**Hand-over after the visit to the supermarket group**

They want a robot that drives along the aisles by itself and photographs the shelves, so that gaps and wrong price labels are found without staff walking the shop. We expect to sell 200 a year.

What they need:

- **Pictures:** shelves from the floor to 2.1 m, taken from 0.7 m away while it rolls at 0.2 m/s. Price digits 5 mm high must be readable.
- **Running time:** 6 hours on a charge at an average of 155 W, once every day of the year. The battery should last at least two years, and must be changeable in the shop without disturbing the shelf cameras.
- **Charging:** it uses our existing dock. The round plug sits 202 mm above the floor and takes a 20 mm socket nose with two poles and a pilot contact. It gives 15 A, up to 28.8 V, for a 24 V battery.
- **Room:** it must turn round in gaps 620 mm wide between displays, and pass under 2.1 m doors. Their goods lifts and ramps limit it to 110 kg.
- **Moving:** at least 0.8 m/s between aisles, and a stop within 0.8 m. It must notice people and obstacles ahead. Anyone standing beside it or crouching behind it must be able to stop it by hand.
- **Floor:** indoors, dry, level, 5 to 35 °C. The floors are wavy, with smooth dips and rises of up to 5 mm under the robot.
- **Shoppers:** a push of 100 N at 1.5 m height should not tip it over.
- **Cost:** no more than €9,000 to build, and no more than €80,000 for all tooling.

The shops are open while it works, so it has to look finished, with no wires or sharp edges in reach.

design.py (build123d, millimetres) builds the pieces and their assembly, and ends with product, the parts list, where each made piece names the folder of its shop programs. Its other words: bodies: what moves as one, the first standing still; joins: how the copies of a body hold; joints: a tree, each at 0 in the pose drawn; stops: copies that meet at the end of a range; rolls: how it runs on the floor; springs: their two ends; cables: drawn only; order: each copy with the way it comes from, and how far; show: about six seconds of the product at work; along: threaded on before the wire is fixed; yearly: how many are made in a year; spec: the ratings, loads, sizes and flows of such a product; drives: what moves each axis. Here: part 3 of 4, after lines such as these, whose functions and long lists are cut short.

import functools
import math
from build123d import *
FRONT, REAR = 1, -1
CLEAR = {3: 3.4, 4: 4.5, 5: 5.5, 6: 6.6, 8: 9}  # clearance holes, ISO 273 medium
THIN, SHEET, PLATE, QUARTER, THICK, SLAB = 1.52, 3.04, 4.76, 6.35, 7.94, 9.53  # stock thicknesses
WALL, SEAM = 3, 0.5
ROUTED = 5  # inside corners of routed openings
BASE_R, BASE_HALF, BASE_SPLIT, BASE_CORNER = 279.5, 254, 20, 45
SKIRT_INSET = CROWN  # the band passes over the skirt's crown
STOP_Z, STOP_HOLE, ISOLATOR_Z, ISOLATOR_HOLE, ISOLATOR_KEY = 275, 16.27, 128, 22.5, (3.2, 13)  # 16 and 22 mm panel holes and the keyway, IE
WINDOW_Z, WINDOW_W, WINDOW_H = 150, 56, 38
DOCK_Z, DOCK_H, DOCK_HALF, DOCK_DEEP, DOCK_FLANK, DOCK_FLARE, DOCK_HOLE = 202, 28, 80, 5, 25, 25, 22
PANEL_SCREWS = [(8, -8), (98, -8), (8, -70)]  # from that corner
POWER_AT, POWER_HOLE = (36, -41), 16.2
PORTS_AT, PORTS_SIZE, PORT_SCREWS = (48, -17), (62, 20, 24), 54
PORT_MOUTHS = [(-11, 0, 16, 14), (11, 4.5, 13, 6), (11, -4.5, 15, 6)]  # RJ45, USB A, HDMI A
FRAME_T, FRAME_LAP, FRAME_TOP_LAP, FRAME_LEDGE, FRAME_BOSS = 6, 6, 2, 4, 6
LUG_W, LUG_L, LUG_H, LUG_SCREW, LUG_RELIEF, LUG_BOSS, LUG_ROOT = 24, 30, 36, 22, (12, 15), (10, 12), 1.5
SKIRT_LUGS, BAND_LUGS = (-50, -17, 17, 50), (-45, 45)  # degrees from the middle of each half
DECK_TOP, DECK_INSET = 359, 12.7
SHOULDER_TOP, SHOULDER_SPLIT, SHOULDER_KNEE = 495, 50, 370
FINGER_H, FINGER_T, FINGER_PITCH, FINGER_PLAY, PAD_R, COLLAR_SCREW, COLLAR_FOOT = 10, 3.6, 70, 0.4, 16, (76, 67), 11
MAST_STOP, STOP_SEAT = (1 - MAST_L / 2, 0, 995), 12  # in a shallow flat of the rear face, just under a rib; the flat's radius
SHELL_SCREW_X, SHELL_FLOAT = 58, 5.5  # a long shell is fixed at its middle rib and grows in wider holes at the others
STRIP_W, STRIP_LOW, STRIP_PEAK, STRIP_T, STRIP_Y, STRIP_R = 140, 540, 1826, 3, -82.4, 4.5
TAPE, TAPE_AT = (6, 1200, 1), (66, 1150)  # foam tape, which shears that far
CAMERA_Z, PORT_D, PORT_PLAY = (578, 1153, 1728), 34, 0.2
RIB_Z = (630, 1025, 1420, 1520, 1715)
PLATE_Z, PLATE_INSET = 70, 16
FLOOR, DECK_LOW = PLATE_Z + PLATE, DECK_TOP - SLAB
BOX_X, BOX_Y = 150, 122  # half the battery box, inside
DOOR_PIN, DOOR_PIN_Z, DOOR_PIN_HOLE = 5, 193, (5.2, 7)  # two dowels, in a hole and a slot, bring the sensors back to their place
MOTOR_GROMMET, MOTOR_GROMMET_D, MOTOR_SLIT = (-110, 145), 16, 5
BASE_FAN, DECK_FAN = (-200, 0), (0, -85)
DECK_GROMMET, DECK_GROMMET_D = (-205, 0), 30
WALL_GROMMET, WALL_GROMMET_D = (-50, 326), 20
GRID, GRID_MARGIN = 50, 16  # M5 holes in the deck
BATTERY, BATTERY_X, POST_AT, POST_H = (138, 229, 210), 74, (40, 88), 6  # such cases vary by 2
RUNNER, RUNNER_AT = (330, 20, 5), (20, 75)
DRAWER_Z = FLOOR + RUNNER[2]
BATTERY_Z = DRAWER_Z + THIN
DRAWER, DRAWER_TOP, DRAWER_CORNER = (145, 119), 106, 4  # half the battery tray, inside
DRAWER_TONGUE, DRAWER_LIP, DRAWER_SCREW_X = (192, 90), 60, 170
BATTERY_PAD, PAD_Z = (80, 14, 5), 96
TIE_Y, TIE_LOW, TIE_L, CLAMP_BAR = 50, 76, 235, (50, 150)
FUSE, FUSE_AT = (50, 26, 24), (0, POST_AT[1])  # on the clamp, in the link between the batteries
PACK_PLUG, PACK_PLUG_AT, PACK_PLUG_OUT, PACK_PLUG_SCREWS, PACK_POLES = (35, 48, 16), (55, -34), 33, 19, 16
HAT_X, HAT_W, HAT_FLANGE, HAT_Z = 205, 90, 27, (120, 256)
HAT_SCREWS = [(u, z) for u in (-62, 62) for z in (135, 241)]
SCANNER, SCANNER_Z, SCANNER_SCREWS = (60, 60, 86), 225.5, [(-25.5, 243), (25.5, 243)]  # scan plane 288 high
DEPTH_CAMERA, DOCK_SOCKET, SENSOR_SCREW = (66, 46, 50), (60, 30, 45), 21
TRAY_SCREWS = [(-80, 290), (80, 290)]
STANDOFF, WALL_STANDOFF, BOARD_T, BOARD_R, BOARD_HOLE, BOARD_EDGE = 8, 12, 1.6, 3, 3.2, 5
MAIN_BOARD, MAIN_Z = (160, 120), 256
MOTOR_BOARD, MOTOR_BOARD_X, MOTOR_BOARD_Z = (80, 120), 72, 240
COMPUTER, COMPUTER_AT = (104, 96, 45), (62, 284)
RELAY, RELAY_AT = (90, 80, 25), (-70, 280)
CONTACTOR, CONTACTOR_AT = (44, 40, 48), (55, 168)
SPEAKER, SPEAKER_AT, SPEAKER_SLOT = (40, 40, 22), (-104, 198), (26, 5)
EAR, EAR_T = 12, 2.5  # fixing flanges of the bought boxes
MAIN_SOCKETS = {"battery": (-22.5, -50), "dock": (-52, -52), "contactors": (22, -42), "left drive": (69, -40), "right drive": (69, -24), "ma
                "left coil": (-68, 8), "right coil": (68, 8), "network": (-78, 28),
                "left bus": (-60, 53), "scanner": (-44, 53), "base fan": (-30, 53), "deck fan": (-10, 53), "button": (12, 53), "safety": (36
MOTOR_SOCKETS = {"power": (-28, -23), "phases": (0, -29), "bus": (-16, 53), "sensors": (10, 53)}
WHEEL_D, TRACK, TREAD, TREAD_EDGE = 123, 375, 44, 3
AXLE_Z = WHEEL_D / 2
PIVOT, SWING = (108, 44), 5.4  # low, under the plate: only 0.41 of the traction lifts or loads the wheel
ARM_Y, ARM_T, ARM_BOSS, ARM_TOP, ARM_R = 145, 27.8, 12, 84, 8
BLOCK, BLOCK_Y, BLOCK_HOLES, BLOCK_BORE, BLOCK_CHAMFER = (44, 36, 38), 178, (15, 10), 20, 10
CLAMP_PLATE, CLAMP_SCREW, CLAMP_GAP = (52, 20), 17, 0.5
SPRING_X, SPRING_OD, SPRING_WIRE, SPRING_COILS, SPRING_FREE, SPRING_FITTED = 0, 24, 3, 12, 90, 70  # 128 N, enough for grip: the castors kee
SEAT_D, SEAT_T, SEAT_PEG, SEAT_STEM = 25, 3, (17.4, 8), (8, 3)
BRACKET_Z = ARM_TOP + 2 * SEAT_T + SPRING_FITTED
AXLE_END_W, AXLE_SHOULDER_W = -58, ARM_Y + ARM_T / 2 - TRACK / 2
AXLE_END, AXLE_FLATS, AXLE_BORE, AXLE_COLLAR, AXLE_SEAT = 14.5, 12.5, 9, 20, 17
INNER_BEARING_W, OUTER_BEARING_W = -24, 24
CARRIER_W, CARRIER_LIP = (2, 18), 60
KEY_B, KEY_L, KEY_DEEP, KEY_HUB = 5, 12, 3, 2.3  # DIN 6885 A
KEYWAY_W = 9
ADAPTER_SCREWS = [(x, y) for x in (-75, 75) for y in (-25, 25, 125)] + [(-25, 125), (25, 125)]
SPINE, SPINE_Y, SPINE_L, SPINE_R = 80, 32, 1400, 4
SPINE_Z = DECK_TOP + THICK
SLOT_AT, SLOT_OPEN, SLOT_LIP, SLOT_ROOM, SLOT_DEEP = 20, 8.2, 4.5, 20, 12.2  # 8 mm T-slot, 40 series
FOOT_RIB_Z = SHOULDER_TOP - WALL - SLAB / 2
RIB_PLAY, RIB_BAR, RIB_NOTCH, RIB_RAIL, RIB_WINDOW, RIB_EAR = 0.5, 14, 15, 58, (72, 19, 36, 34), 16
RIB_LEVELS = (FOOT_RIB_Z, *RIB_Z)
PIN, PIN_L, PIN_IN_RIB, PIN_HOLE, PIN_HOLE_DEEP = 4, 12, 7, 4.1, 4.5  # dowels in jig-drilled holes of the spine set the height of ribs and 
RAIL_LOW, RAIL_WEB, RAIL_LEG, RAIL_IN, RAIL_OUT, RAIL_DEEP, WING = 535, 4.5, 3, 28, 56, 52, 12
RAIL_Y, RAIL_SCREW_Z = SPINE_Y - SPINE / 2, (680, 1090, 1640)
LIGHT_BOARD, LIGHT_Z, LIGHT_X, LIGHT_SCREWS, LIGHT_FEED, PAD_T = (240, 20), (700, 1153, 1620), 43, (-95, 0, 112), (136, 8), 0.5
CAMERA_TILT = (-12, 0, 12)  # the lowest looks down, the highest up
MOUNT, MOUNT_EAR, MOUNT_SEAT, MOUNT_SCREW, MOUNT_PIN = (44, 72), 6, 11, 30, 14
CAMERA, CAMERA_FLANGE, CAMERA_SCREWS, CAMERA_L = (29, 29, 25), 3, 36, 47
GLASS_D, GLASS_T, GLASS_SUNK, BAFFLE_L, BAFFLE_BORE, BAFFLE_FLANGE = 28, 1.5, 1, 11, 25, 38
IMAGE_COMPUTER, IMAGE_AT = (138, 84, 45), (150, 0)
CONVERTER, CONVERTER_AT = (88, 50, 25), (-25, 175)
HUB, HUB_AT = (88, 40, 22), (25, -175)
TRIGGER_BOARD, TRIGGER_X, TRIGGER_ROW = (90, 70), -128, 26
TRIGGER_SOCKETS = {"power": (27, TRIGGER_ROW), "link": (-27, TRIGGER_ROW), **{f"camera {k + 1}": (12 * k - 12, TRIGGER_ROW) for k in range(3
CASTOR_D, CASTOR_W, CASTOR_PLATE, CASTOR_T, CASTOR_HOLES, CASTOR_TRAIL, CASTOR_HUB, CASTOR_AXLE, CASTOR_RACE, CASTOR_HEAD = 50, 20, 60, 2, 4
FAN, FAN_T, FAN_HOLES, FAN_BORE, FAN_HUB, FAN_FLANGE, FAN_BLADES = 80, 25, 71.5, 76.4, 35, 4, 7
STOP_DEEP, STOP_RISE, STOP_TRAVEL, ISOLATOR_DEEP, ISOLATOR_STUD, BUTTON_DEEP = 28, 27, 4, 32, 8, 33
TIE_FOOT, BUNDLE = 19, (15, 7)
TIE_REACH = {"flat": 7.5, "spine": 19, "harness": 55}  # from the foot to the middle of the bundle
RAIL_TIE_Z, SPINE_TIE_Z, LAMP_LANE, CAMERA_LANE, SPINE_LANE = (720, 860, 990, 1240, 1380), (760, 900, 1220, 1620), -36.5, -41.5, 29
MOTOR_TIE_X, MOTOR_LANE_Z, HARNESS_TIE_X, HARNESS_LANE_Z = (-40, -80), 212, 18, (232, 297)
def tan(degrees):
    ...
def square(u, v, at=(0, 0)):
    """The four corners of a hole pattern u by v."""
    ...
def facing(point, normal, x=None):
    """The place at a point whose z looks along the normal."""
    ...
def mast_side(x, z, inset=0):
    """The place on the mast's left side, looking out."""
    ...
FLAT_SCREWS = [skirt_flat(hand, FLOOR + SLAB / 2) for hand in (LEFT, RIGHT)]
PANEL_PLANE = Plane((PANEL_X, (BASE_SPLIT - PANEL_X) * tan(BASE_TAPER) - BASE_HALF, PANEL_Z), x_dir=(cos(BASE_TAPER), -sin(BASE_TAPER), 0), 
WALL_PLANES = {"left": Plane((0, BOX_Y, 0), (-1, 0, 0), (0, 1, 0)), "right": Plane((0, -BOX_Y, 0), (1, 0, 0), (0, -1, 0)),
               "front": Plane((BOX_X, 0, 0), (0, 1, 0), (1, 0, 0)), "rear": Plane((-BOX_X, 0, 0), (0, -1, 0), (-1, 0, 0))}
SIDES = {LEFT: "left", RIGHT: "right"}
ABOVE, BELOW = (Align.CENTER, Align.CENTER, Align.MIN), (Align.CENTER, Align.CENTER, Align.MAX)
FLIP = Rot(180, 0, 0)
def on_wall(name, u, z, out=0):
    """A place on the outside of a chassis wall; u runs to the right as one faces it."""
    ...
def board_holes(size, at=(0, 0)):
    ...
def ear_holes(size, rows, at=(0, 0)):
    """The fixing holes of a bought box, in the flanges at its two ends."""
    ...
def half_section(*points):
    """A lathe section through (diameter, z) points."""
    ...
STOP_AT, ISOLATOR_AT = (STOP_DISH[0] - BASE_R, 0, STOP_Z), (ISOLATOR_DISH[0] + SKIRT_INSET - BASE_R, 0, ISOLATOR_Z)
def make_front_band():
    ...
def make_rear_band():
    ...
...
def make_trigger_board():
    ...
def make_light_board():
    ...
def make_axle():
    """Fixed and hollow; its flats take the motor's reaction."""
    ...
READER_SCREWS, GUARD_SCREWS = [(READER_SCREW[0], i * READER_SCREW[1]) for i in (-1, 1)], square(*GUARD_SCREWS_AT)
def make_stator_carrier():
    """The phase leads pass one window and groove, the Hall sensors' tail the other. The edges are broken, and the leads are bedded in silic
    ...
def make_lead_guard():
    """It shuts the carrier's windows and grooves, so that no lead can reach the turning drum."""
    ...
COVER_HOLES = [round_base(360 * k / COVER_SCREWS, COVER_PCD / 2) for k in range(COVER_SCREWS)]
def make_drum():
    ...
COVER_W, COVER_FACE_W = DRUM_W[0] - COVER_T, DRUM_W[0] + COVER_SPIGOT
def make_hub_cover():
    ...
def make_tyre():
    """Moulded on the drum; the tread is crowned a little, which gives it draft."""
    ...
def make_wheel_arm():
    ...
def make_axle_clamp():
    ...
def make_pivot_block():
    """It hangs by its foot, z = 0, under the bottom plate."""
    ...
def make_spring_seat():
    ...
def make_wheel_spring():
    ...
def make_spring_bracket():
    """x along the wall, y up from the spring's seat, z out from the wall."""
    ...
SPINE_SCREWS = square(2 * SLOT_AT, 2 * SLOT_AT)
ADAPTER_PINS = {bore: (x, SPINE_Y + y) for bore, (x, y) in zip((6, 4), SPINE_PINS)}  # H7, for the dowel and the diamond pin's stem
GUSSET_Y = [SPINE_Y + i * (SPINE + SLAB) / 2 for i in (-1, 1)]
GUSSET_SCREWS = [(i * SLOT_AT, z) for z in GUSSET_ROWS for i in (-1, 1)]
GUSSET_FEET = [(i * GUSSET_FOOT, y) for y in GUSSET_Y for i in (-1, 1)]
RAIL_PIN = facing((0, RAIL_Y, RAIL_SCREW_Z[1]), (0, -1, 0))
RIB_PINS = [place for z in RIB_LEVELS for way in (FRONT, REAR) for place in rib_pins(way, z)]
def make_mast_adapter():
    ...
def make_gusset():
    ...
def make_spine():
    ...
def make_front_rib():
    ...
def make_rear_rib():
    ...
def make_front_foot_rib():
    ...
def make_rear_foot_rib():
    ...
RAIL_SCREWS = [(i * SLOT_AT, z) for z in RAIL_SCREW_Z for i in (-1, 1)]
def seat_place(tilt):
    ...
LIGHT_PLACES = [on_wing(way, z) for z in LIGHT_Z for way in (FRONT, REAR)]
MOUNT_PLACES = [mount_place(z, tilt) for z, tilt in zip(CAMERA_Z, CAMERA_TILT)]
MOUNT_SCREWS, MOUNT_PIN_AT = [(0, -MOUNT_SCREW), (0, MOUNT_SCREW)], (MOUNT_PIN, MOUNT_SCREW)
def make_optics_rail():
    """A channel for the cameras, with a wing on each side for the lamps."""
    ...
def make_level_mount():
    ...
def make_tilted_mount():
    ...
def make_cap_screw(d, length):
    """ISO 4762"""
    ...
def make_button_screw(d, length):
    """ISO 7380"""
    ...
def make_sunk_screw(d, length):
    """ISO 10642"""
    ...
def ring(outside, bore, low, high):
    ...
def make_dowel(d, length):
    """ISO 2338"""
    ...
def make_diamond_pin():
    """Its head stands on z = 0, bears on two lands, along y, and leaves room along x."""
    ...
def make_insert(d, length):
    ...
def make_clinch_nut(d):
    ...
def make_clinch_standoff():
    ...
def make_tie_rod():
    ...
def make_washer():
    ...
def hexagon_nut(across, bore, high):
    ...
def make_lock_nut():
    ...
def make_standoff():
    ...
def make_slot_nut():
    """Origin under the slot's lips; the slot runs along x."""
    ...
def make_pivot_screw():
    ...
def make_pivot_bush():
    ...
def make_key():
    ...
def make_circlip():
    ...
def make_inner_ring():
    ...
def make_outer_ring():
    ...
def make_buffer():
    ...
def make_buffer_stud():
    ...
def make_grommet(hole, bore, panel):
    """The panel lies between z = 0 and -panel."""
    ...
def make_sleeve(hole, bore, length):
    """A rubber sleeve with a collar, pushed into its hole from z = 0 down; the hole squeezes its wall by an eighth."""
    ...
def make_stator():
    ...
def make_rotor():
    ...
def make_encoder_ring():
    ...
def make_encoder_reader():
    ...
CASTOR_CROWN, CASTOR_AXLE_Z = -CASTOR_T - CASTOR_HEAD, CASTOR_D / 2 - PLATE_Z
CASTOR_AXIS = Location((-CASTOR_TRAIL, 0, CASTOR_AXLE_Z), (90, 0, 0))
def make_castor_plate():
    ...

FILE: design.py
def make_castor_fork():
    with BuildPart() as fork:
        with BuildSketch(Plane.YZ):
            with Locations((0, CASTOR_CROWN - PLATE_Z)):
                RectangleRounded(CASTOR_HUB + 2 * CASTOR_T, 2 * PLATE_Z, 5)
                RectangleRounded(CASTOR_HUB, 2 * PLATE_Z - 2 * CASTOR_T, 3, mode=Mode.SUBTRACT)
        extrude(amount=2 * CASTOR_D, both=True)
        with BuildSketch(Plane.XZ):
            Polygon((CASTOR_RACE / 2, CASTOR_CROWN), (-CASTOR_RACE / 2, CASTOR_CROWN), (-CASTOR_TRAIL - 8, CASTOR_AXLE_Z), (-CASTOR_TRAIL + 6, CASTOR_AXLE_Z - 5), (CASTOR_RACE / 2, CASTOR_CROWN - CASTOR_HEAD), align=None)
            with Locations((-CASTOR_TRAIL, CASTOR_AXLE_Z)):
                Circle(8.2)
        extrude(amount=CASTOR_D, both=True, mode=Mode.INTERSECT)
        revolve(half_section((0, CASTOR_CROWN), (CASTOR_RACE, CASTOR_CROWN), (37, -6), (0, -6)))  # lower race
        add(ring(8.2, 0, CASTOR_CROWN - CASTOR_HEAD, 0), mode=Mode.SUBTRACT)
        with Locations(CASTOR_AXIS):
            Cylinder(CASTOR_AXLE / 2, CASTOR_HUB + 4 * CASTOR_T)
            for side in (-1, 1):
                with Locations((0, 0, side * (CASTOR_HUB / 2 + CASTOR_T + 1.5))):
                    Cylinder(5, 3)
    return fork.part


def make_castor_wheel():
    with BuildPart() as wheel:
        with Locations(CASTOR_AXIS):
            Cylinder(CASTOR_D / 2, CASTOR_W)
            fillet(wheel.edges().filter_by(GeomType.CIRCLE), 3)
            Cylinder(7.5, CASTOR_HUB - 0.4)
            Cylinder(CASTOR_AXLE / 2 + 0.1, 2 * CASTOR_HUB, mode=Mode.SUBTRACT)
    return wheel.part


def make_fan_frame():
    """The inlet lies on z = 0, the struts at the outlet."""
    with BuildPart() as frame:
        with BuildSketch(Plane.XY, Plane.XY.offset(FAN_T - FAN_FLANGE)):
            RectangleRounded(FAN, FAN, 3.5)
        extrude(amount=FAN_FLANGE)
        Cylinder(FAN / 2 - 0.2, FAN_T, align=ABOVE)
        with GridLocations(FAN_HOLES, FAN_HOLES, 2, 2):  # ribbed corners
            Cylinder(4, FAN_T, align=ABOVE)
        Hole(FAN_BORE / 2)
        with Locations((0, 0, FAN_T)):
            Cylinder(FAN_HUB / 2, 3, align=BELOW)
            Box(FAN - 1, 4, 3, align=BELOW)
            Box(4, FAN - 1, 3, align=BELOW)
            Cylinder(1.5, 15, align=BELOW)
        with GridLocations(FAN_HOLES, FAN_HOLES, 2, 2):
            Hole(4.3 / 2)
    return frame.part


def make_fan_rotor():
    with BuildPart() as rotor:
        add(ring(FAN_HUB, 0, 0.5, FAN_T - 3.4))
        with PolarLocations(FAN_BORE / 2 - 13, FAN_BLADES):
            with Locations(Location((0, 0, FAN_T / 2 - 1.5), (45, 0, 0))):
                Box(22, 22, 1)
        with Locations((0, 0, FAN_T)):
            Hole(1.55, 15.2)
    return rotor.part


def make_air_filter():
    with BuildPart() as pad:
        with BuildSketch():
            RectangleRounded(FAN + 6, FAN + 6, ROUTED)
            with GridLocations(FAN_HOLES, FAN_HOLES, 2, 2):
                Circle(3, mode=Mode.SUBTRACT)
        extrude(amount=-3)
    return pad.part


def make_stop_body():
    with BuildPart() as body:
        revolve(half_section((0, -STOP_TRAVEL - 1), (12.3, -STOP_TRAVEL - 1), (12.3, 5), (19, 5), (20, 4.5), (20, 0), (16, 0), (16, -9.5), (0, -9.5)))
    return body.part


def make_stop_head():
    with BuildPart() as head:
        add(ring(30, 0, STOP_RISE - 14, STOP_RISE))
        fillet(head.edges().group_by(Axis.Z)[-1], 7)
        add(ring(12, 0, -1, STOP_RISE - 14))
    return head.part


def make_stop_nut():
    return ring(20, 16, -WALL - 4, -WALL)


STOP_BLOCK = 17.8


def make_stop_contacts():
    with BuildPart() as contacts:
        with Locations((0, 0, -9.5)):
            Box(STOP_BLOCK, STOP_BLOCK, STOP_DEEP - 9.5, align=BELOW)
    return contacts.part


POST_D, POST_THREAD, TERMINAL_T, TERMINAL_L, LEAD_D = 16, 10, 1.5, 24, 7
ISOLATOR_POSTS = [(-13, 0), (13, 0)]

def make_isolator_body():
    """Each M6 stud stands on a shoulder that holds a boot."""
    with BuildPart() as body:
        with Locations((0, 0, -SHEET)):
            Cylinder(19, 6, align=BELOW)
        with Locations((0, 0, -ISOLATOR_DEEP)):
            Box(48, 36, ISOLATOR_DEEP - SHEET - 6, align=ABOVE)
            with Locations(*ISOLATOR_POSTS):
                Cylinder(POST_D / 2, POST_H, align=BELOW)
                Cylinder(6 / 2, POST_H + ISOLATOR_STUD, align=BELOW)
        with Locations((0, 0.2 - ISOLATOR_KEY[1], -SHEET)):  # the key that takes the knob's torque
            Box(ISOLATOR_KEY[0] - 0.2, 3, 2, align=(Align.CENTER, Align.MIN, Align.MIN))
        add(ring(14.4, 0, -SHEET - 4.2, -SHEET), mode=Mode.SUBTRACT)
        add(ring(22, 10.2, -SHEET, 7))
    return body.part


def make_isolator_nut():
    return hexagon_nut(28, 22, 5)


def make_isolator_knob():
    with BuildPart() as knob:
        add(ring(20, 0, 7.2, 20))
        with Locations((0, -9, 10), (0, 9, 10)):
            Box(20, 10, 10, align=ABOVE, mode=Mode.SUBTRACT)
        add([ring(10, 0, -SHEET - 1, 9), ring(14, 0, -SHEET - 4, -SHEET - 0.2)])
    return knob.part


def make_button_body():
    with BuildPart() as body:
        revolve(half_section((0, -3), (12.2, -3), (12.2, 2), (16.4, 2), (18, 1.2), (18, 0), (16, 0), (16, -15), (14, -15), (14, -BUTTON_DEEP), (0, -BUTTON_DEEP)))
    return body.part


def make_button_cap():
    return ring(12, 0, -0.5, 2.3)


def make_button_nut():
    return hexagon_nut(18, 16, 3)


def make_port_module():
    with BuildPart() as module:
        Box(*PORTS_SIZE, align=BELOW)
        for u, v, w, h in PORT_MOUTHS:
            with Locations((u, v, SHEET)):
                Box(w, h, SHEET, align=BELOW)
                Box(w - 2, h - 2, 12, align=BELOW, mode=Mode.SUBTRACT)
        with GridLocations(PORT_SCREWS, 0, 2, 1):
            Hole(3 / 2, 8)
    return module.part


POSTS_AT = [(POST_AT[0], i * POST_AT[1]) for i in (-1, 1)]


def make_battery():
    with BuildPart() as battery:
        Box(*BATTERY, align=ABOVE)
        fillet(battery.edges().filter_by(Axis.Z), 6)
        with Locations(*[(0, i * BATTERY[1] / 2, BATTERY[2] - 25) for i in (-1, 1)]):  # grips
            Box(80, 30, 24, mode=Mode.SUBTRACT)
        with Locations(*[(x, y, BATTERY[2] + POST_H) for x, y in POSTS_AT]):
            Cylinder(POST_D / 2, POST_H, align=BELOW)
            Hole(6 / 2, POST_THREAD)
    return battery.part


def make_terminal_lug():
    """It lies on a post, with its barrel toward -x."""
    with BuildPart() as lug:
        with BuildSketch():
            Circle(LEAD_D)
            Rectangle(TERMINAL_L, LEAD_D - 2, align=(Align.MAX, Align.CENTER))
            Circle(6.4 / 2, mode=Mode.SUBTRACT)
        extrude(amount=TERMINAL_T)
        with Locations(facing((-TERMINAL_L, 0, LEAD_D / 2), (1, 0, 0))):
            Cylinder(LEAD_D / 2, TERMINAL_L / 2, align=ABOVE)
    return lug.part


def make_terminal_boot():
    """It covers post, screw and lug."""
    room = POST_H + LEAD_D + 1.5
    with BuildPart() as boot:
        Cylinder(POST_D / 2 + 2.5, room + 2, align=ABOVE)
        Box(TERMINAL_L + 2, LEAD_D + 5, room + 2, align=(Align.MAX, Align.CENTER, Align.MIN))
        fillet(boot.edges().group_by(Axis.Z)[-1], 1.5)
        Cylinder(POST_D / 2 - 0.3, room, align=ABOVE, mode=Mode.SUBTRACT)
        Box(2 * TERMINAL_L, LEAD_D + 1, room, align=(Align.MAX, Align.CENTER, Align.MIN), mode=Mode.SUBTRACT)
    return boot.part


PACK_NOSE = (PACK_PLUG[0] - 5, 15, PACK_PLUG[2] - 5)


def make_battery_socket():
    """Its mouth looks along y."""
    with BuildPart() as socket:
        Box(*PACK_PLUG, align=ABOVE)
        fillet(socket.edges().filter_by(Axis.Y), 2)
        with Locations((0, (PACK_PLUG[1] - PACK_NOSE[1]) / 2, PACK_PLUG[2] / 2)):
            Box(*PACK_NOSE, mode=Mode.SUBTRACT)
        with Locations(*PACK_PLUG_HOLES):
            Hole(CLEAR[3] / 2)
    return socket.part


def make_battery_plug():
    with BuildPart() as plug:
        with Locations((0, (PACK_PLUG[1] + PACK_PLUG_OUT) / 2, PACK_PLUG[2] / 2)):
            Box(PACK_PLUG[0], PACK_PLUG_OUT, PACK_PLUG[2] - 1)
        fillet(plug.edges().filter_by(Axis.Y), 2)
        with Locations((0, (PACK_PLUG[1] - PACK_NOSE[1]) / 2, PACK_PLUG[2] / 2)):
            Box(*PACK_NOSE)
    return plug.part


def make_tray_runner():
    with BuildPart() as runner:
        Box(*RUNNER, align=ABOVE)
        chamfer(runner.edges().filter_by(Axis.Y).group_by(Axis.Z)[-1], WALL)
        with Locations((DRAWER_SCREW_X - RUNNER_AT[0], 0)):
            Hole(CLEAR[6] / 2)
    return runner.part


def make_strip_tape():
    with BuildPart() as tape:
        Box(*TAPE, align=BELOW)
    return tape.part


def make_cable_tie(reach):
    """A tie on a stuck-on foot; the bundle runs along x."""
    with BuildPart() as tie:
        Box(TIE_FOOT, TIE_FOOT, 2, align=ABOVE)
        Box(6, 6, reach - BUNDLE[1] / 2, align=ABOVE)
        with BuildSketch(Plane.YZ):
            with Locations((0, reach)):
                RectangleRounded(BUNDLE[0] + 2, BUNDLE[1] + 2, 3)
                RectangleRounded(*BUNDLE, 2, mode=Mode.SUBTRACT)
        extrude(amount=1.25, both=True)
    return tie.part


def make_battery_pad():
    with BuildPart() as pad:
        Box(*BATTERY_PAD, align=BELOW)
    return pad.part


def sensor_case(size, m, holes):
    """A sensor's case; it is screwed on from behind, at z = 0."""
    with BuildPart() as case:
        Box(*size, align=ABOVE)
        fillet(case.edges().filter_by(Axis.Y).group_by(Axis.Z)[-1], 10)
        with Locations(*holes):
            Hole(m / 2, 2 * m + 1)
    return case.part


SCANNER_FOOT = 50
SCANNER_MID = SCANNER_Z + SCANNER_FOOT / 2
SCANNER_HOLES, SENSOR_HOLES = [(u, z - SCANNER_MID) for u, z in SCANNER_SCREWS], [(-SENSOR_SCREW, 0), (SENSOR_SCREW, 0)]


def make_laser_scanner():
    with BuildPart() as scanner:
        add(sensor_case((SCANNER[0], SCANNER_FOOT, SCANNER[1]), 3, SCANNER_HOLES))
        with Locations(facing((0, SCANNER_FOOT / 2, SCANNER[1] / 2), (0, 1, 0))):
            Cone(24, 28, SCANNER[2] - SCANNER_FOOT, align=ABOVE)
    return scanner.part


def make_depth_camera():
    with BuildPart() as camera:
        add(sensor_case(DEPTH_CAMERA, 4, SENSOR_HOLES))
        with Locations((-11, 0, DEPTH_CAMERA[2]), (11, 0, DEPTH_CAMERA[2])):
            Cylinder(8, 4, align=ABOVE)
    return camera.part


def make_dock_socket():
    nose = BASE_R - SKIRT_INSET - DOCK_DEEP - SEAM - HAT_X
    with BuildPart() as socket:
        add(sensor_case(DOCK_SOCKET, 4, SENSOR_HOLES))
        with Locations((0, 0, nose)):
            Cylinder(DOCK_HOLE / 2 - 1, nose - DOCK_SOCKET[2], align=BELOW)
            with GridLocations(9, 0, 2, 1):
                Hole(2.5, 12)
            with Locations((0, -6)):  # the pilot contact, which mates last
                Hole(1.25, 12)
    return socket.part


def make_box(size, rows, m, fins=0):
    """A bought box with a fixing flange at each end."""
    with BuildPart() as box:
        Box(*size, align=ABOVE)
        fillet(box.edges().group_by(Axis.Z)[-1], 2)
        Box(size[0] + 2 * EAR, size[1], EAR_T, align=ABOVE)
        with Locations(*ear_holes(size, rows)):
            Hole(CLEAR[m] / 2)
        if fins:
            with Locations((0, 0, size[2])):
                with GridLocations(0, 8, 1, fins):
                    Box(size[0], 4, 12, mode=Mode.SUBTRACT)
    return box.part


def make_speaker():
    """Its cone looks down."""
    with BuildPart() as speaker:
        add(make_box(SPEAKER, (0,), 4))
        Cone(SPEAKER[1] / 2 - WALL, WALL, 2 * WALL, align=ABOVE, mode=Mode.SUBTRACT)
    return speaker.part


def make_camera():
    with BuildPart() as camera:
        Box(MOUNT[0], MOUNT[0], CAMERA_FLANGE, align=ABOVE)
        Box(*CAMERA, align=ABOVE)
        revolve(half_section((0, CAMERA[2]), (18, CAMERA[2]), (18, CAMERA[2] + 6), (14, CAMERA[2] + 6), (14, CAMERA_L), (11, CAMERA_L), (6, CAMERA_L - 1), (0, CAMERA_L - 1)))  # M12 lens
        with GridLocations(CAMERA_SCREWS, CAMERA_SCREWS, 2, 2):
            Hole(CLEAR[3] / 2)
    return camera.part


def make_port_glass():
    return ring(GLASS_D, 0, -GLASS_SUNK - GLASS_T, -GLASS_SUNK)


def make_thermal_pad():
    with BuildPart() as pad:
        Box(*LIGHT_BOARD, PAD_T, align=ABOVE)
        with Locations(*[(u, 0) for u in LIGHT_SCREWS]):
            Hole(2)
    return pad.part


def make_antenna():
    with BuildPart() as antenna:
        revolve(half_section((0, -8), (4, -8), (4, 0), (12, 0), (12, 12), (9, 14), (8, 50), (0, 51)))
    return antenna.part


# ---------------------------------------------------------------- places

HUBS = [facing((0, hand * TRACK / 2, AXLE_Z), (0, hand, 0), (1, 0, 0)) for hand in SIDES]
ARMS = [Pos(0, hand * ARM_Y, 0) for hand in SIDES]
CASTOR_PLACES = [Pos(x, y, PLATE_Z) * Rot(0, 0, 180) for x, y in CASTORS]
FANS = [Pos(*BASE_FAN, FLOOR), Pos(*DECK_FAN, DECK_TOP)]
BATTERIES = [Rot(0, 0, turn) * Pos(BATTERY_X, 0, BATTERY_Z) for turn in (0, 180)]
BATTERY_PADS = [facing((x, y, PAD_Z), (0, y, 0), (1, 0, 0)) for x, y in square(2 * BATTERY_X, 2 * DRAWER[1])] + [place * facing((-BATTERY[0] / 2, 0, PAD_Z - BATTERY_Z), (1, 0, 0), (0, 1, 0)) for place in BATTERIES]
BRACKETS = [on_wall(side, -hand * SPRING_X, BRACKET_Z) for hand, side in SIDES.items()]
MAIN, TRIGGER = on_wall("rear", 0, MAIN_Z, WALL_STANDOFF - SHEET), Pos(TRIGGER_X, 0, DECK_TOP + STANDOFF) * Rot(0, 0, 90)
MOTOR_BOARDS = [on_wall(side, *motor_board_at(hand), WALL_STANDOFF - SHEET) for hand, side in SIDES.items()]
BOARD_POSTS = [place * Pos(p) for place, size in [(MAIN, MAIN_BOARD), *[(m, MOTOR_BOARD) for m in MOTOR_BOARDS], (TRIGGER, TRIGGER_BOARD)] for p in board_holes(size)]
CLINCHED = {m: [(name, on_wall(name, u, z, -SHEET) * FLIP) for name, nuts in WALL_NUTS.items() for u, z in nuts.get(m, ())] for m in (3, 4, 5)}  # z points to where the press comes from
CLINCHED[6] = [(name, WALL_PLANES[name].location * place) for name in WALL_SPANS for place in flange_nuts(name)]
CLINCHED[6] += [("tray", Pos(x, y, DRAWER_Z) * FLIP) for x, y in TIES]
POST_PLACES = [place * Pos(x, y, BATTERY[2]) for place in BATTERIES for x, y in POSTS_AT]  # minus, plus, minus, plus
HOOKS = [hook_place(way, z) for way in (FRONT, REAR) for z in RIB_Z]
TIE_PLACES = {"flat": [("Optics rail-1", facing((way * x, y, z), (way * out, 0, 0), (0, 0, 1))) for x, y, out in ((RAIL_IN, CAMERA_LANE, -1), (RAIL_IN + RAIL_LEG, LAMP_LANE, 1)) for way in (FRONT, REAR) for z in RAIL_TIE_Z]
              + [(f"{side.title()} wall-1", on_wall(side, -hand * x, MOTOR_LANE_Z)) for hand, side in SIDES.items() for x in MOTOR_TIE_X],
              "spine": [("Spine-1", facing((way * SPINE / 2, SPINE_LANE, z), (way, 0, 0), (0, 0, 1))) for way in (FRONT, REAR) for z in SPINE_TIE_Z],
              "harness": [(f"{side.title()} wall-1", on_wall(side, -hand * HARNESS_TIE_X, z)) for hand, side in SIDES.items() for z in HARNESS_LANE_Z]}
IMAGE, CONVERTER_PLACE, HUB_PLACE = Pos(*IMAGE_AT, DECK_TOP) * Rot(0, 0, 90), Pos(*CONVERTER_AT, DECK_TOP), Pos(*HUB_AT, DECK_TOP)
IMAGE_ROWS = (-GRID / 2, GRID / 2)
LUGS = [Rot(0, 0, a) * Pos(LUG_RADIUS["skirt"], 0, FLOOR) for a in LUG_ANGLES["skirt"]] + [Rot(0, 0, a) * Pos(LUG_RADIUS["band"], 0, DECK_LOW) * FLIP for a in LUG_ANGLES["band"]]
PANEL = PANEL_PLANE.offset(-WALL).location
POWER = PANEL * Pos(*POWER_AT, SHEET)
STOPS = [facing(point, (-1, 0, 0), (0, 0, 1)) for point in (STOP_AT, MAST_STOP)]
ISOLATOR = facing((STAND_X, 0, ISOLATOR_Z), (-1, 0, 0), (0, 1, 0))
STUD_PLACES = [ISOLATOR * facing((u, v, -ISOLATOR_DEEP), (0, 0, -1), (0, 1, 0)) for u, v in ISOLATOR_POSTS]  # out, in; the lugs point up
RIB_SEATS = [facing((way * SPINE / 2, SPINE_Y + SLOT_AT, z), (way, 0, 0), (0, 0, 1)) for z in RIB_LEVELS for way in (FRONT, REAR)]
GUSSET_SEATS = [facing((x, SPINE_Y + i * SPINE / 2, SPINE_Z + z), (0, i, 0), (0, 0, 1)) for i in (-1, 1) for x, z in GUSSET_SCREWS]
RAIL_SEATS = [facing((x, RAIL_Y, z), (0, -1, 0), (0, 0, 1)) for x, z in RAIL_SCREWS]
CAMERAS = [mount * seat_place(tilt) for mount, tilt in zip(MOUNT_PLACES, CAMERA_TILT)]
STRIP_FACE = Plane.XZ.offset(-STRIP_Y).location
ANTENNAS = [Pos(way * COLLAR_SCREW[0], COLLAR_SCREW[1], RIB_Z[-1] + SLAB / 2) for way in (FRONT, REAR)]
CLAMP_Z = AXLE_Z - AXLE_FLATS / 2 - SLAB
BAR_TOP = BATTERY_Z + BATTERY[2] + QUARTER
FUSE_PLACE, PACK_PLACE = Pos(*FUSE_AT, BAR_TOP), Pos(*PACK_PLUG_AT, BAR_TOP)

if __name__ == "__main__":
    front_rib, rear_rib, lug, hook, slot_nut, lock_nut = make_front_rib(), make_rear_rib(), make_cover_lug(), make_shell_hook(), make_slot_nut(), make_lock_nut()
    castor_plate, castor_fork, castor_wheel = make_castor_plate(), make_castor_fork(), make_castor_wheel()
    axle, carrier, drum, tyre, hub_cover, arm, stator, rotor = make_axle(), make_stator_carrier(), make_drum(), make_tyre(), make_hub_cover(), make_wheel_arm(), make_stator(), make_rotor()
    axle_clamp, block, seat, spring, bracket, gusset = make_axle_clamp(), make_pivot_block(), make_spring_seat(), make_wheel_spring(), make_spring_bracket(), make_gusset()
    motor_board, light_board, baffle, tilted_mount = make_motor_board(), make_light_board(), make_lens_baffle(), make_tilted_mount()
    cap = {size: make_cap_screw(*size) for size in [(3, 6), (3, 8), (3, 10), (3, 20), (4, 8), (4, 10), (4, 16), (4, 30), (5, 8), (5, 10), (5, 16), (6, 10), (6, 12), (6, 16), (6, 20), (6, 25)]}
    button = {size: make_button_screw(*size) for size in [(3, 6), (4, 8), (4, 12), (4, 16), (6, 16)]}
    sunk = {size: make_sunk_screw(*size) for size in [(3, 8), (3, 10), (4, 12), (4, 16), (5, 16), (6, 16), (6, 20), (8, 25)]}
    tie = {kind: make_cable_tie(reach) for kind, reach in TIE_REACH.items()}
    assembly = Compound(children=[
        Pos(0, 0, PLATE_Z) * make_bottom_plate(),  # Bottom plate-1
        WALL_PLANES["left"].location * make_left_wall(),  # Left wall-1
        WALL_PLANES["right"].location * make_right_wall(),  # Right wall-1
        WALL_PLANES["front"].location * make_front_wall(),  # Front wall-1
        WALL_PLANES["rear"].location * make_rear_wall(),  # Rear wall-1
        *[place * FLIP * make_clinch_standoff() for wall, place in CLINCHED[3]],  # Clinch standoff
        *[place * make_clinch_nut(4) for wall, place in CLINCHED[4]],  # Clinch nut M4
        *[place * make_clinch_nut(5) for wall, place in CLINCHED[5]],  # Clinch nut M5
        *[place * make_clinch_nut(6) for wall, place in CLINCHED[6]],  # Clinch nut M6
        *[on_wall("front", u, z) * cap[6, 12] for u, z in DOOR_SCREWS],  # Door screw
        *[on_wall("front", u, z, -2 * SHEET) * make_dowel(DOOR_PIN, 8) for u, z in DOOR_PINS],  # Door dowel
        *[place * Rot(0, 0, turn) * castor_plate for place, turn in zip(CASTOR_PLACES, CASTOR_TURNS)],  # Castor plate
        *[place * castor_fork for place in CASTOR_PLACES],  # Castor fork
        *[place * castor_wheel for place in CASTOR_PLACES],  # Castor wheel
        *[Pos(x, y, FLOOR) * sunk[6, 16] for x, y in CASTOR_SCREWS],  # Castor screw
        *[Pos(x, y, PLATE_Z - CASTOR_T) * FLIP * lock_nut for x, y in CASTOR_SCREWS],  # Castor nut
        *[place * make_buffer() for place in BUFFERS],  # Buffer
        *[place * make_buffer_stud() for place in BUFFERS],  # Buffer stud
        *[Pos(MOTOR_GROMMET[0], hand * MOTOR_GROMMET[1], FLOOR) * make_sleeve(MOTOR_GROMMET_D, 11, 8) for hand in SIDES],  # Plate grommet
        on_wall("rear", *WALL_GROMMET) * make_grommet(WALL_GROMMET_D, 16, SHEET),  # Wall grommet-1
        *[hub * axle for hub in HUBS],  # Axle
        *[hub * facing((0, AXLE_SEAT / 2 - KEY_DEEP, KEYWAY_W), (0, 1, 0), (0, 0, 1)) * make_key() for hub in HUBS],  # Key
        *[hub * carrier for hub in HUBS],  # Stator carrier
        *[hub * stator for hub in HUBS],  # Motor stator
        *[hub * make_encoder_reader() for hub in HUBS],  # Encoder reader
        *[hub * Pos(x, y, CARRIER_W[0] - 3) * FLIP * cap[3, 10] for hub in HUBS for x, y in READER_SCREWS],  # Reader screw
        *[hub * Pos(0, 0, CARRIER_W[1]) * make_circlip() for hub in HUBS],  # Circlip
        *[hub * Pos(0, 0, CARRIER_W[1]) * make_lead_guard() for hub in HUBS],  # Lead guard
        *[hub * Pos(x, y, CARRIER_W[1] + THIN) * button[3, 6] for hub in HUBS for x, y in GUARD_SCREWS],  # Guard screw
        *[hub * Pos(0, 0, AXLE_END_W) * FLIP * make_sleeve(AXLE_BORE, 7.4, 8) for hub in HUBS],  # Axle grommet
        *[hub * Pos(0, 0, w) * make_inner_ring() for hub in HUBS for w in (INNER_BEARING_W, OUTER_BEARING_W)],  # Bearing inner ring
        *[hub * Pos(0, 0, w) * make_outer_ring() for hub in HUBS for w in (INNER_BEARING_W, OUTER_BEARING_W)],  # Bearing outer ring
        *[hub * drum for hub in HUBS],  # Drum
        *[hub * tyre for hub in HUBS],  # Tyre
        *[hub * rotor for hub in HUBS],  # Motor rotor
        *[hub * hub_cover for hub in HUBS],  # Hub cover
        *[hub * make_encoder_ring() for hub in HUBS],  # Encoder ring
        *[hub * Pos(x, y, COVER_W) * FLIP * sunk[3, 10] for hub in HUBS for x, y in COVER_HOLES],  # Hub screw
        *[place * arm for place in ARMS],  # Wheel arm
        *[place * facing((PIVOT[0], i * ARM_T / 2, PIVOT[1]), (0, i, 0)) * make_pivot_bush() for place in ARMS for i in (-1, 1)],  # Pivot bush
        *[place * Pos(0, 0, CLAMP_Z) * axle_clamp for place in ARMS],  # Axle clamp
        *[place * Pos(i * CLAMP_SCREW, 0, CLAMP_Z) * FLIP * cap[6, 20] for place in ARMS for i in (-1, 1)],  # Clamp screw
        *[facing((PIVOT[0], hand * BLOCK_Y, PLATE_Z), (0, 0, -1), (-hand, 0, 0)) * block for hand in SIDES],  # Pivot block
        *[facing((PIVOT[0], hand * (BLOCK_Y - BLOCK[1] / 2 + BLOCK_BORE), PIVOT[1]), (0, -hand, 0)) * make_pivot_screw() for hand in SIDES],  # Pivot screw
        *[Pos(x, y, FLOOR) * FLIP * make_dowel(5, 12) for x, y in PLATE_PINS],  # Block dowel
        *[Pos(x, y, FLOOR) * cap[6, 16] for x, y in PLATE_SCREWS],  # Block screw
        *[place * Pos(SPRING_X, 0, z) * Rot(turn, 0, 0) * seat for place in ARMS for z, turn in ((ARM_TOP, 0), (BRACKET_Z, 180))],  # Spring seat
        *[place * Pos(SPRING_X, 0, ARM_TOP + SEAT_T) * spring for place in ARMS],  # Wheel spring
        *[place * bracket for place in BRACKETS],  # Spring bracket
        *[on_wall(side, u, z, SHEET) * cap[5, 8] for hand, side in SIDES.items() for u, z in bracket_holes(hand)],  # Bracket screw
        *[Pos(x, y, DECK_TOP) * make_standoff() for x, y in TRIGGER_HOLES],  # Standoff
        MAIN * make_main_board(),  # Main board-1
        *[place * motor_board for place in MOTOR_BOARDS],  # Motor board
        TRIGGER * make_trigger_board(),  # Trigger board-1
        *[place * Pos(0, 0, BOARD_T) * cap[3, 6] for place in BOARD_POSTS],  # Board screw
        on_wall("left", *COMPUTER_AT) * make_box(COMPUTER, (-36, 36), 4, 9),  # Base computer-1
        on_wall("right", *RELAY_AT) * make_box(RELAY, (0,), 4),  # Safety relay-1
        *[on_wall("rear", u, z) * make_box(CONTACTOR, (0,), 4) for u, z in CONTACTORS],  # Contactor
        *[on_wall(name, u, z, EAR_T) * cap[4, 8] for name, holes in (("left", COMPUTER_HOLES), ("right", RELAY_HOLES), ("rear", CONTACTOR_HOLES)) for u, z in holes],  # Box screw
        Pos(*SPEAKER_AT, FLOOR) * make_speaker(),  # Speaker-1
        *[Pos(x, y, FLOOR + EAR_T) * cap[4, 8] for x, y in SPEAKER_HOLES],  # Speaker screw
        *[place * make_fan_frame() for place in FANS],  # Fan frame
        *[place * make_fan_rotor() for place in FANS],  # Fan rotor
        *[place * Pos(x, y, FAN_T) * cap[4, 30] for place in FANS for x, y in square(FAN_HOLES, FAN_HOLES)],  # Fan screw
        Pos(*BASE_FAN, PLATE_Z) * make_air_filter(),  # Air filter-1
        on_wall("front", 0, 0) * make_sensor_bracket(),  # Sensor bracket-1
        on_wall("front", 0, SCANNER_MID, HAT_OUT) * make_laser_scanner(),  # Laser scanner-1
        on_wall("front", 0, WINDOW_Z, HAT_OUT) * make_depth_camera(),  # Depth camera-1
        on_wall("front", 0, DOCK_Z, HAT_OUT) * make_dock_socket(),  # Dock socket-1
        *[on_wall("front", u, z, HAT_OUT - SHEET) * FLIP * cap[3, 8] for u, z in SCANNER_SCREWS],  # Scanner screw
        *[on_wall("front", u, z, HAT_OUT - SHEET) * FLIP * cap[4, 10] for u, z in SENSOR_SCREWS],  # Sensor screw
        *[on_wall("front", u, z, SHEET) * cap[5, 8] for u, z in HAT_SCREWS],  # Hat screw
        Location() * make_scanner_tray(),  # Scanner tray-1
        *[on_wall("front", u, z, THIN) * button[4, 8] for u, z in TRAY_SCREWS],  # Tray screw
        *[Pos(RUNNER_AT[0], hand * RUNNER_AT[1], FLOOR) * make_tray_runner() for hand in SIDES],  # Tray runner
        Location() * make_battery_tray(),  # Battery tray-1
        *[Pos(x, y, BATTERY_Z) * cap[6, 12] for x, y in DRAWER_SCREWS],  # Pack screw
        *[place * make_battery() for place in BATTERIES],  # Battery
        *[place * Pos(0, 0, POST_H) * make_terminal_lug() for place in POST_PLACES + STUD_PLACES],  # Terminal lug
        *[place * Pos(0, 0, POST_H + TERMINAL_T) * cap[6, 10] for place in POST_PLACES],  # Terminal screw
        *[place * make_terminal_boot() for place in POST_PLACES + STUD_PLACES],  # Terminal boot
        *[place * make_battery_pad() for place in BATTERY_PADS],  # Battery pad
        *[Pos(x, y, TIE_LOW + TIE_L) * make_tie_rod() for x, y in TIES],  # Tie rod
        Pos(0, 0, BAR_TOP - QUARTER) * make_battery_clamp(),  # Battery clamp-1
        *[Pos(x, y, BAR_TOP) * make_washer() for x, y in TIES],  # Tie washer

        *[Pos(x, y, BAR_TOP + 1.6) * lock_nut for x, y in TIES],  # Tie nut
        FUSE_PLACE * make_box(FUSE, (0,), 4),  # Main fuse-1
        *[Pos(x, y, BAR_TOP + EAR_T) * cap[4, 8] for x, y in FUSE_HOLES],  # Fuse screw
        PACK_PLACE * make_battery_socket(),  # Battery socket-1
        PACK_PLACE * make_battery_plug(),  # Battery plug-1
        *[PACK_PLACE * Pos(u, v, PACK_PLUG[2]) * cap[3, 20] for u, v in PACK_PLUG_HOLES],  # Socket screw
        Pos(0, 0, DECK_LOW) * make_deck(),  # Deck-1
        *[Pos(x, y, DECK_TOP) * sunk[6, 20] for x, y in DECK_SCREWS],  # Deck screw
        Pos(*DECK_GROMMET, DECK_TOP) * make_grommet(DECK_GROMMET_D, 24, SLAB),  # Deck grommet-1
        Location() * make_front_skirt(),  # Front skirt-1
        Location() * make_rear_skirt(),  # Rear skirt-1
        Location() * make_front_band(),  # Front band-1
        Location() * make_rear_band(),  # Rear band-1
        *[place * lug for place in LUGS],  # Cover lug
        *[place * Pos(-LUG_SCREW, 0, 0) * FLIP * make_insert(4, 8) for place in LUGS[2 * len(SKIRT_LUGS):]],  # Lug insert
        *[Pos(x, y, FLOOR + LUG_BOSS[1]) * button[4, 16] for x, y in LUG_HOLES["skirt"]],  # Skirt screw
        *[place * make_skirt_cleat() for place in CLEATS],  # Skirt cleat
        *[place * cap[4, 16] for place in CLEAT_HOLES],  # Cleat screw
        *[place * sunk[4, 12] for place in FLAT_SCREWS],  # Skirt side screw
        *[Pos(x, y, DECK_TOP) * sunk[4, 16] for x, y in LUG_HOLES["band"]],  # Band screw
        Pos(0, 0, WINDOW_Z) * make_depth_window(),  # Depth window-1
        facing((STAND_X, 0, FLOOR), (1, 0, 0), (0, 1, 0)) * make_isolator_bracket(),  # Isolator bracket-1
        *[Pos(x, y, FLOOR + SHEET) * cap[4, 8] for x, y in STAND_HOLES],  # Isolator screw
        ISOLATOR * make_isolator_body(),  # Isolator body-1
        ISOLATOR * make_isolator_nut(),  # Isolator nut-1
        ISOLATOR * make_isolator_knob(),  # Isolator knob-1
        *[place * Pos(0, 0, POST_H + TERMINAL_T) * hexagon_nut(10, 6, 5.2) for place in STUD_PLACES],  # Terminal nut
        *[place * make_stop_body() for place in STOPS],  # Stop button body
        *[place * make_stop_head() for place in STOPS],  # Stop button head
        *[place * make_stop_nut() for place in STOPS],  # Stop button nut
        *[place * make_stop_contacts() for place in STOPS],  # Stop button contacts
        PANEL * Pos(0, 0, -FRAME_T) * make_panel_frame(),  # Panel frame-1
        *[PANEL * Pos(p) * make_insert(3, 4) for p in PANEL_SCREWS],  # Frame insert
        PANEL * make_service_panel(),  # Service panel-1
        *[PANEL * Pos(u, v, SHEET) * sunk[3, 8] for u, v in PANEL_SCREWS],  # Panel screw
        PANEL * Pos(PORTS_AT) * make_port_module(),  # Port module-1
        *[PANEL * Pos(PORTS_AT[0] + i * PORT_SCREWS / 2, PORTS_AT[1], SHEET) * sunk[3, 8] for i in (-1, 1)],  # Port screw
        POWER * make_button_body(),  # Power button body-1
        POWER * make_button_cap(),  # Power button cap-1
        POWER * Pos(0, 0, -SHEET - 3) * make_button_nut(),  # Power button nut-1
        Pos(0, 0, DECK_TOP) * make_mast_adapter(),  # Mast adapter-1
        *[Pos(x, y, SPINE_Z) * cap[5, 16] for x, y in ADAPTER_SCREWS],  # Adapter screw
        Pos(0, SPINE_Y, SPINE_Z) * make_spine(),  # Spine-1
        Pos(*ADAPTER_PINS[6], DECK_TOP + 1) * make_dowel(6, 16),  # Spine dowel-1
        Pos(*ADAPTER_PINS[4], SPINE_Z) * Rot(0, 0, 45) * make_diamond_pin(),  # Diamond pin-1
        *[Pos(x, SPINE_Y + y, DECK_TOP) * FLIP * sunk[8, 25] for x, y in SPINE_SCREWS],  # Spine screw
        *[place * Pos(0, 0, -SLOT_LIP) * slot_nut for place in GUSSET_SEATS + RAIL_SEATS + RIB_SEATS],  # Slot nut
        *[facing((0, y + SLAB / 2, SPINE_Z), (0, -1, 0), (1, 0, 0)) * gusset for y in GUSSET_Y],  # Gusset
        *[place * Pos(0, 0, SLAB) * cap[6, 20] for place in GUSSET_SEATS],  # Gusset screw
        *[Pos(x, y, DECK_TOP) * FLIP * sunk[5, 16] for x, y in GUSSET_FEET],  # Gusset foot screw
        Location() * make_optics_rail(),  # Optics rail-1
        RAIL_PIN * Pos(0, 0, RAIL_WEB - PIN_L) * make_dowel(PIN, PIN_L),  # Rail dowel-1
        *[place * Pos(0, 0, RAIL_WEB) * button[6, 16] for place in RAIL_SEATS],  # Rail screw
        *[place * Pos(*MOUNT_PIN_AT, -4) * make_dowel(3, 8) for place in MOUNT_PLACES],  # Mount dowel
        MOUNT_PLACES[1] * make_level_mount(),  # Level mount-1
        *[place * tilted_mount for place in MOUNT_PLACES[::2]],  # Tilted mount
        *[place * Pos(u, v, MOUNT_EAR) * cap[4, 10] for place in MOUNT_PLACES for u, v in MOUNT_SCREWS],  # Mount screw
        *[place * make_camera() for place in CAMERAS],  # Shelf camera
        *[place * Pos(u, v, CAMERA_FLANGE) * cap[3, 8] for place in CAMERAS for u, v in square(CAMERA_SCREWS, CAMERA_SCREWS)],  # Camera screw
        *[place * Pos(-LIGHT_FEED[0], 0) * make_sleeve(LIGHT_FEED[1], 5, 6) for place in LIGHT_PLACES],  # Lamp grommet
        *[place * make_thermal_pad() for place in LIGHT_PLACES],  # Thermal pad
        *[place * Pos(0, 0, PAD_T) * light_board for place in LIGHT_PLACES],  # Light board
        *[place * Pos(u, 0, PAD_T + BOARD_T) * button[3, 6] for place in LIGHT_PLACES for u in LIGHT_SCREWS],  # Light screw
        Pos(0, 0, FOOT_RIB_Z) * make_front_foot_rib(),  # Front foot rib-1
        Pos(0, 0, FOOT_RIB_Z) * make_rear_foot_rib(),  # Rear foot rib-1
        *[Pos(0, 0, z) * front_rib for z in RIB_Z],  # Front rib
        *[Pos(0, 0, z) * rear_rib for z in RIB_Z],  # Rear rib
        *[place * Pos(0, 0, PIN_IN_RIB - PIN_L) * make_dowel(PIN, PIN_L) for place in RIB_PINS],  # Rib dowel
        *[place * Pos(0, 0, RIB_BAR) * cap[6, 25] for place in RIB_SEATS],  # Rib screw
        *[place * make_antenna() for place in ANTENNAS],  # Antenna
        IMAGE * make_box(IMAGE_COMPUTER, IMAGE_ROWS, 5, 9),  # Image computer-1
        CONVERTER_PLACE * make_box(CONVERTER, (0,), 5),  # Converter-1
        HUB_PLACE * make_box(HUB, (0,), 5),  # Data hub-1
        *[place * Pos(u, v, EAR_T) * cap[5, 10] for place, size, rows in ((IMAGE, IMAGE_COMPUTER, IMAGE_ROWS), (CONVERTER_PLACE, CONVERTER, (0,)), (HUB_PLACE, HUB, (0,))) for u, v in ear_holes(size, rows)],  # Module screw
        *[place * tie["flat"] for stuck_to, place in TIE_PLACES["flat"]],  # Flat tie
        *[place * tie["spine"] for stuck_to, place in TIE_PLACES["spine"]],  # Spine tie
        *[place * tie["harness"] for stuck_to, place in TIE_PLACES["harness"]],  # Harness tie
        Location() * make_front_shoulder(),  # Front shoulder-1
        Location() * make_rear_shoulder(),  # Rear shoulder-1
        *[Pos(x, y, SHOULDER_TOP) * sunk[4, 12] for points in SHOULDER_SCREWS.values() for x, y in points],  # Shoulder screw
        Location() * make_mast_collar(),  # Mast collar-1
        *[Pos(x, y, COLLAR_LOW + WALL) * cap[4, 16] for x, y in COLLAR_SCREWS],  # Collar screw
        STRIP_FACE * Pos(0, 0, -BAFFLE_SEAT) * make_bezel(),  # Bezel-1
        *[STRIP_FACE * Pos(way * TAPE_AT[0], TAPE_AT[1], -STRIP_T) * make_strip_tape() for way in (FRONT, REAR)],  # Strip tape
        STRIP_FACE * Pos(0, 0, -STRIP_T) * make_optical_strip(),  # Optical strip-1
        *[STRIP_FACE * Pos(0, z) * baffle for z in CAMERA_Z],  # Lens baffle
        *[STRIP_FACE * Pos(0, z) * make_port_glass() for z in CAMERA_Z],  # Port glass
        *[STRIP_FACE * Pos(x, z, -BEZEL_FACE) * sunk[4, 12] for x, z in BEZEL_SCREWS],  # Bezel screw
        Location() * make_front_mast_shell(),  # Front mast shell-1
        Location() * make_rear_mast_shell(),  # Rear mast shell-1
        Location() * make_front_head_shell(),  # Front head shell-1
        Location() * make_rear_head_shell(),  # Rear head shell-1
        *[place * hook for place in HOOKS],  # Shell hook
        *[mast_side(way * SHELL_SCREW_X, z) * button[4, 12] for z in RIB_Z for way in (FRONT, REAR)],  # Shell screw
    ])


# ---------------------------------------------------------------- harness

CABLE_BEND = 3.25  # bend radius, in diameters
RED_LEAD, POWER_LEAD, SIGNAL_LEAD, DATA_LEAD, STOP_LEAD = "red rubber", "black rubber", "grey rubber", "blue rubber", "yellow rubber"


def at(place, *point):
    return (place * Pos(*point)).position


def moved(point, x=None, y=None, z=None):
    return Vector(*[old if new is None else new for old, new in zip(point, (x, y, z))])


def onto(end, **lane):
    """The last corner of a cable, in its lane, and its end."""
    return moved(end, **lane), Vector(end)


def cable(d, finish, *way, arm=None, on_arm=0):
    """A cable by its corners, each a point or the coordinates that change. Its last corners may lie on a wheel arm."""
    corners = []
    for step in way:
        corners.append(moved(corners[-1], **step) if isinstance(step, dict) else Vector(step))
    legs = [(b - a).normalized() for a, b in zip(corners, corners[1:])]
    through = [(0, corners[0], legs[0])]
    for k, (before, after) in enumerate(zip(legs, legs[1:]), 1):
        reach = CABLE_BEND * d * tan(before.get_angle(after) / 2)
        through += [(k, corners[k] - before * reach, before), (k, corners[k] + after * reach, after)]
    through.append((len(legs), corners[-1], legs[-1]))
    return {"d": d, "finish": finish, "through": [[arm if k >= len(corners) - on_arm else "frame", [round(v, 2) for v in p], [round(v, 4) for v in leg]] for k, p, leg in through]}


def beside(corners, shift):
    """The corners of one lead of a bundle, which starts so far off the bundle's middle."""
    legs = [(b - a).normalized() for a, b in zip(corners, corners[1:])]
    lead = [corners[0] + shift]
    for corner, before, after in zip(corners[1:], legs, legs[1:] + legs[-1:]):
        lead.append(lead[-1] + before * (corner - lead[-1]).dot(before + after) / before.dot(before + after))
    return lead


to = dict
ON_MAIN, ON_TRIGGER = ({name: at(place, *p, BOARD_T) for name, p in sockets.items()} for place, sockets in ((MAIN, MAIN_SOCKETS), (TRIGGER, TRIGGER_SOCKETS)))
ON_MOTOR = {hand: {name: at(place, *p, BOARD_T) for name, p in MOTOR_SOCKETS.items()} for hand, place in zip(SIDES, MOTOR_BOARDS)}
POSTS, STUDS = ([at(place, -TERMINAL_L, 0, POST_H + LEAD_D / 2) for place in places] for places in (POST_PLACES, STUD_PLACES))
SOCKET_POLES, PLUG_POLES = ([at(PACK_PLACE, i * PACK_POLES / 2, v, PACK_PLUG[2] / 2) for i in (1, -1)] for v in (-PACK_PLUG[1] / 2, PACK_PLUG[1] / 2 + PACK_PLUG_OUT))  # minus, plus
SIDE_LANE, WALL_LANE, SPINE_LANE_X = BOX_Y + SHEET + TIE_REACH["harness"], BOX_Y + SHEET + TIE_REACH["flat"], SPINE / 2 + TIE_REACH["spine"]
COMPUTER_BACK, COMPUTER_FRONT = (-COMPUTER_AT[0] + i * COMPUTER[0] / 2 for i in (-1, 1))
RELAY_BACK, SENSOR_PLUG, CONTACTOR_SIDE, CONTACTOR_FACE = RELAY_AT[0] - RELAY[0] / 2, HAT_X + 12, CONTACTOR_AT[0] - CONTACTOR[0] / 2, -BOX_X - SHEET - CONTACTOR[2]
XT60, LOOP_POLES, PHASE_PITCH = Vector(0, 0, 3.6), Vector(0, 5, 0), 7.5
RISERS = {name: to(x=DECK_GROMMET[0] + u, y=DECK_GROMMET[1] + v) for name, (u, v) in {"network": (-5, 5), "mast": (-4, -4), "lamps": (2, 7), "fan": (7.5, 2), "stop": (5, -5)}.items()}
IMAGE_END, IMAGE_BACK, HUB_TOP = IMAGE_COMPUTER[0] / 2, IMAGE_AT[0] - IMAGE_COMPUTER[1] / 2, DECK_TOP + HUB[2]
CONVERTER_IN, CONVERTER_OUT = (CONVERTER_AT[0] + i * CONVERTER[0] / 2 for i in (-1, 1))

BATTERY_LEADS = [  # 10 mm2, and 6 mm2 through the contactors
    *[cable(LEAD_D, POWER_LEAD, post, to(x=way * 78), to(x=way * 48, z=BAR_TOP + 15), to(x=way * FUSE[0] / 2)) for way, post in ((FRONT, POSTS[1]), (REAR, POSTS[2]))],
    *[cable(LEAD_D, finish, pole, moved(post, x=pole.X), post) for finish, pole, post in zip((POWER_LEAD, RED_LEAD), SOCKET_POLES, (POSTS[0], POSTS[3]))],
    cable(LEAD_D, POWER_LEAD, PLUG_POLES[0], to(y=3.6 - WALL_GROMMET[0]), to(x=-10, z=WALL_GROMMET[1]), to(x=-218), to(z=240), *onto(ON_MAIN["battery"] - XT60, x=-218)),
    cable(LEAD_D, RED_LEAD, PLUG_POLES[1], to(y=-3.6 - WALL_GROMMET[0]), to(x=-10, z=WALL_GROMMET[1]), to(x=STUDS[1].X), to(z=244), *onto(STUDS[1], z=208)),
    cable(LEAD_D, RED_LEAD, STUDS[0], to(z=(ON_MAIN["battery"] + XT60).Z), *onto(ON_MAIN["battery"] + XT60, x=-183)),
    cable(6, RED_LEAD, ON_MAIN["contactors"] + LOOP_POLES, to(x=-196), to(z=CONTACTOR_AT[1] + 6), to(y=CONTACTOR_SIDE)),
    cable(6, RED_LEAD, (-190, CONTACTOR_SIDE, CONTACTOR_AT[1] - 10), to(y=-CONTACTOR_SIDE)),
    cable(6, RED_LEAD, ON_MAIN["contactors"] - LOOP_POLES, to(x=-190), to(y=-CONTACTOR_SIDE - 9, z=CONTACTOR_AT[1] + CONTACTOR[1] / 2))]
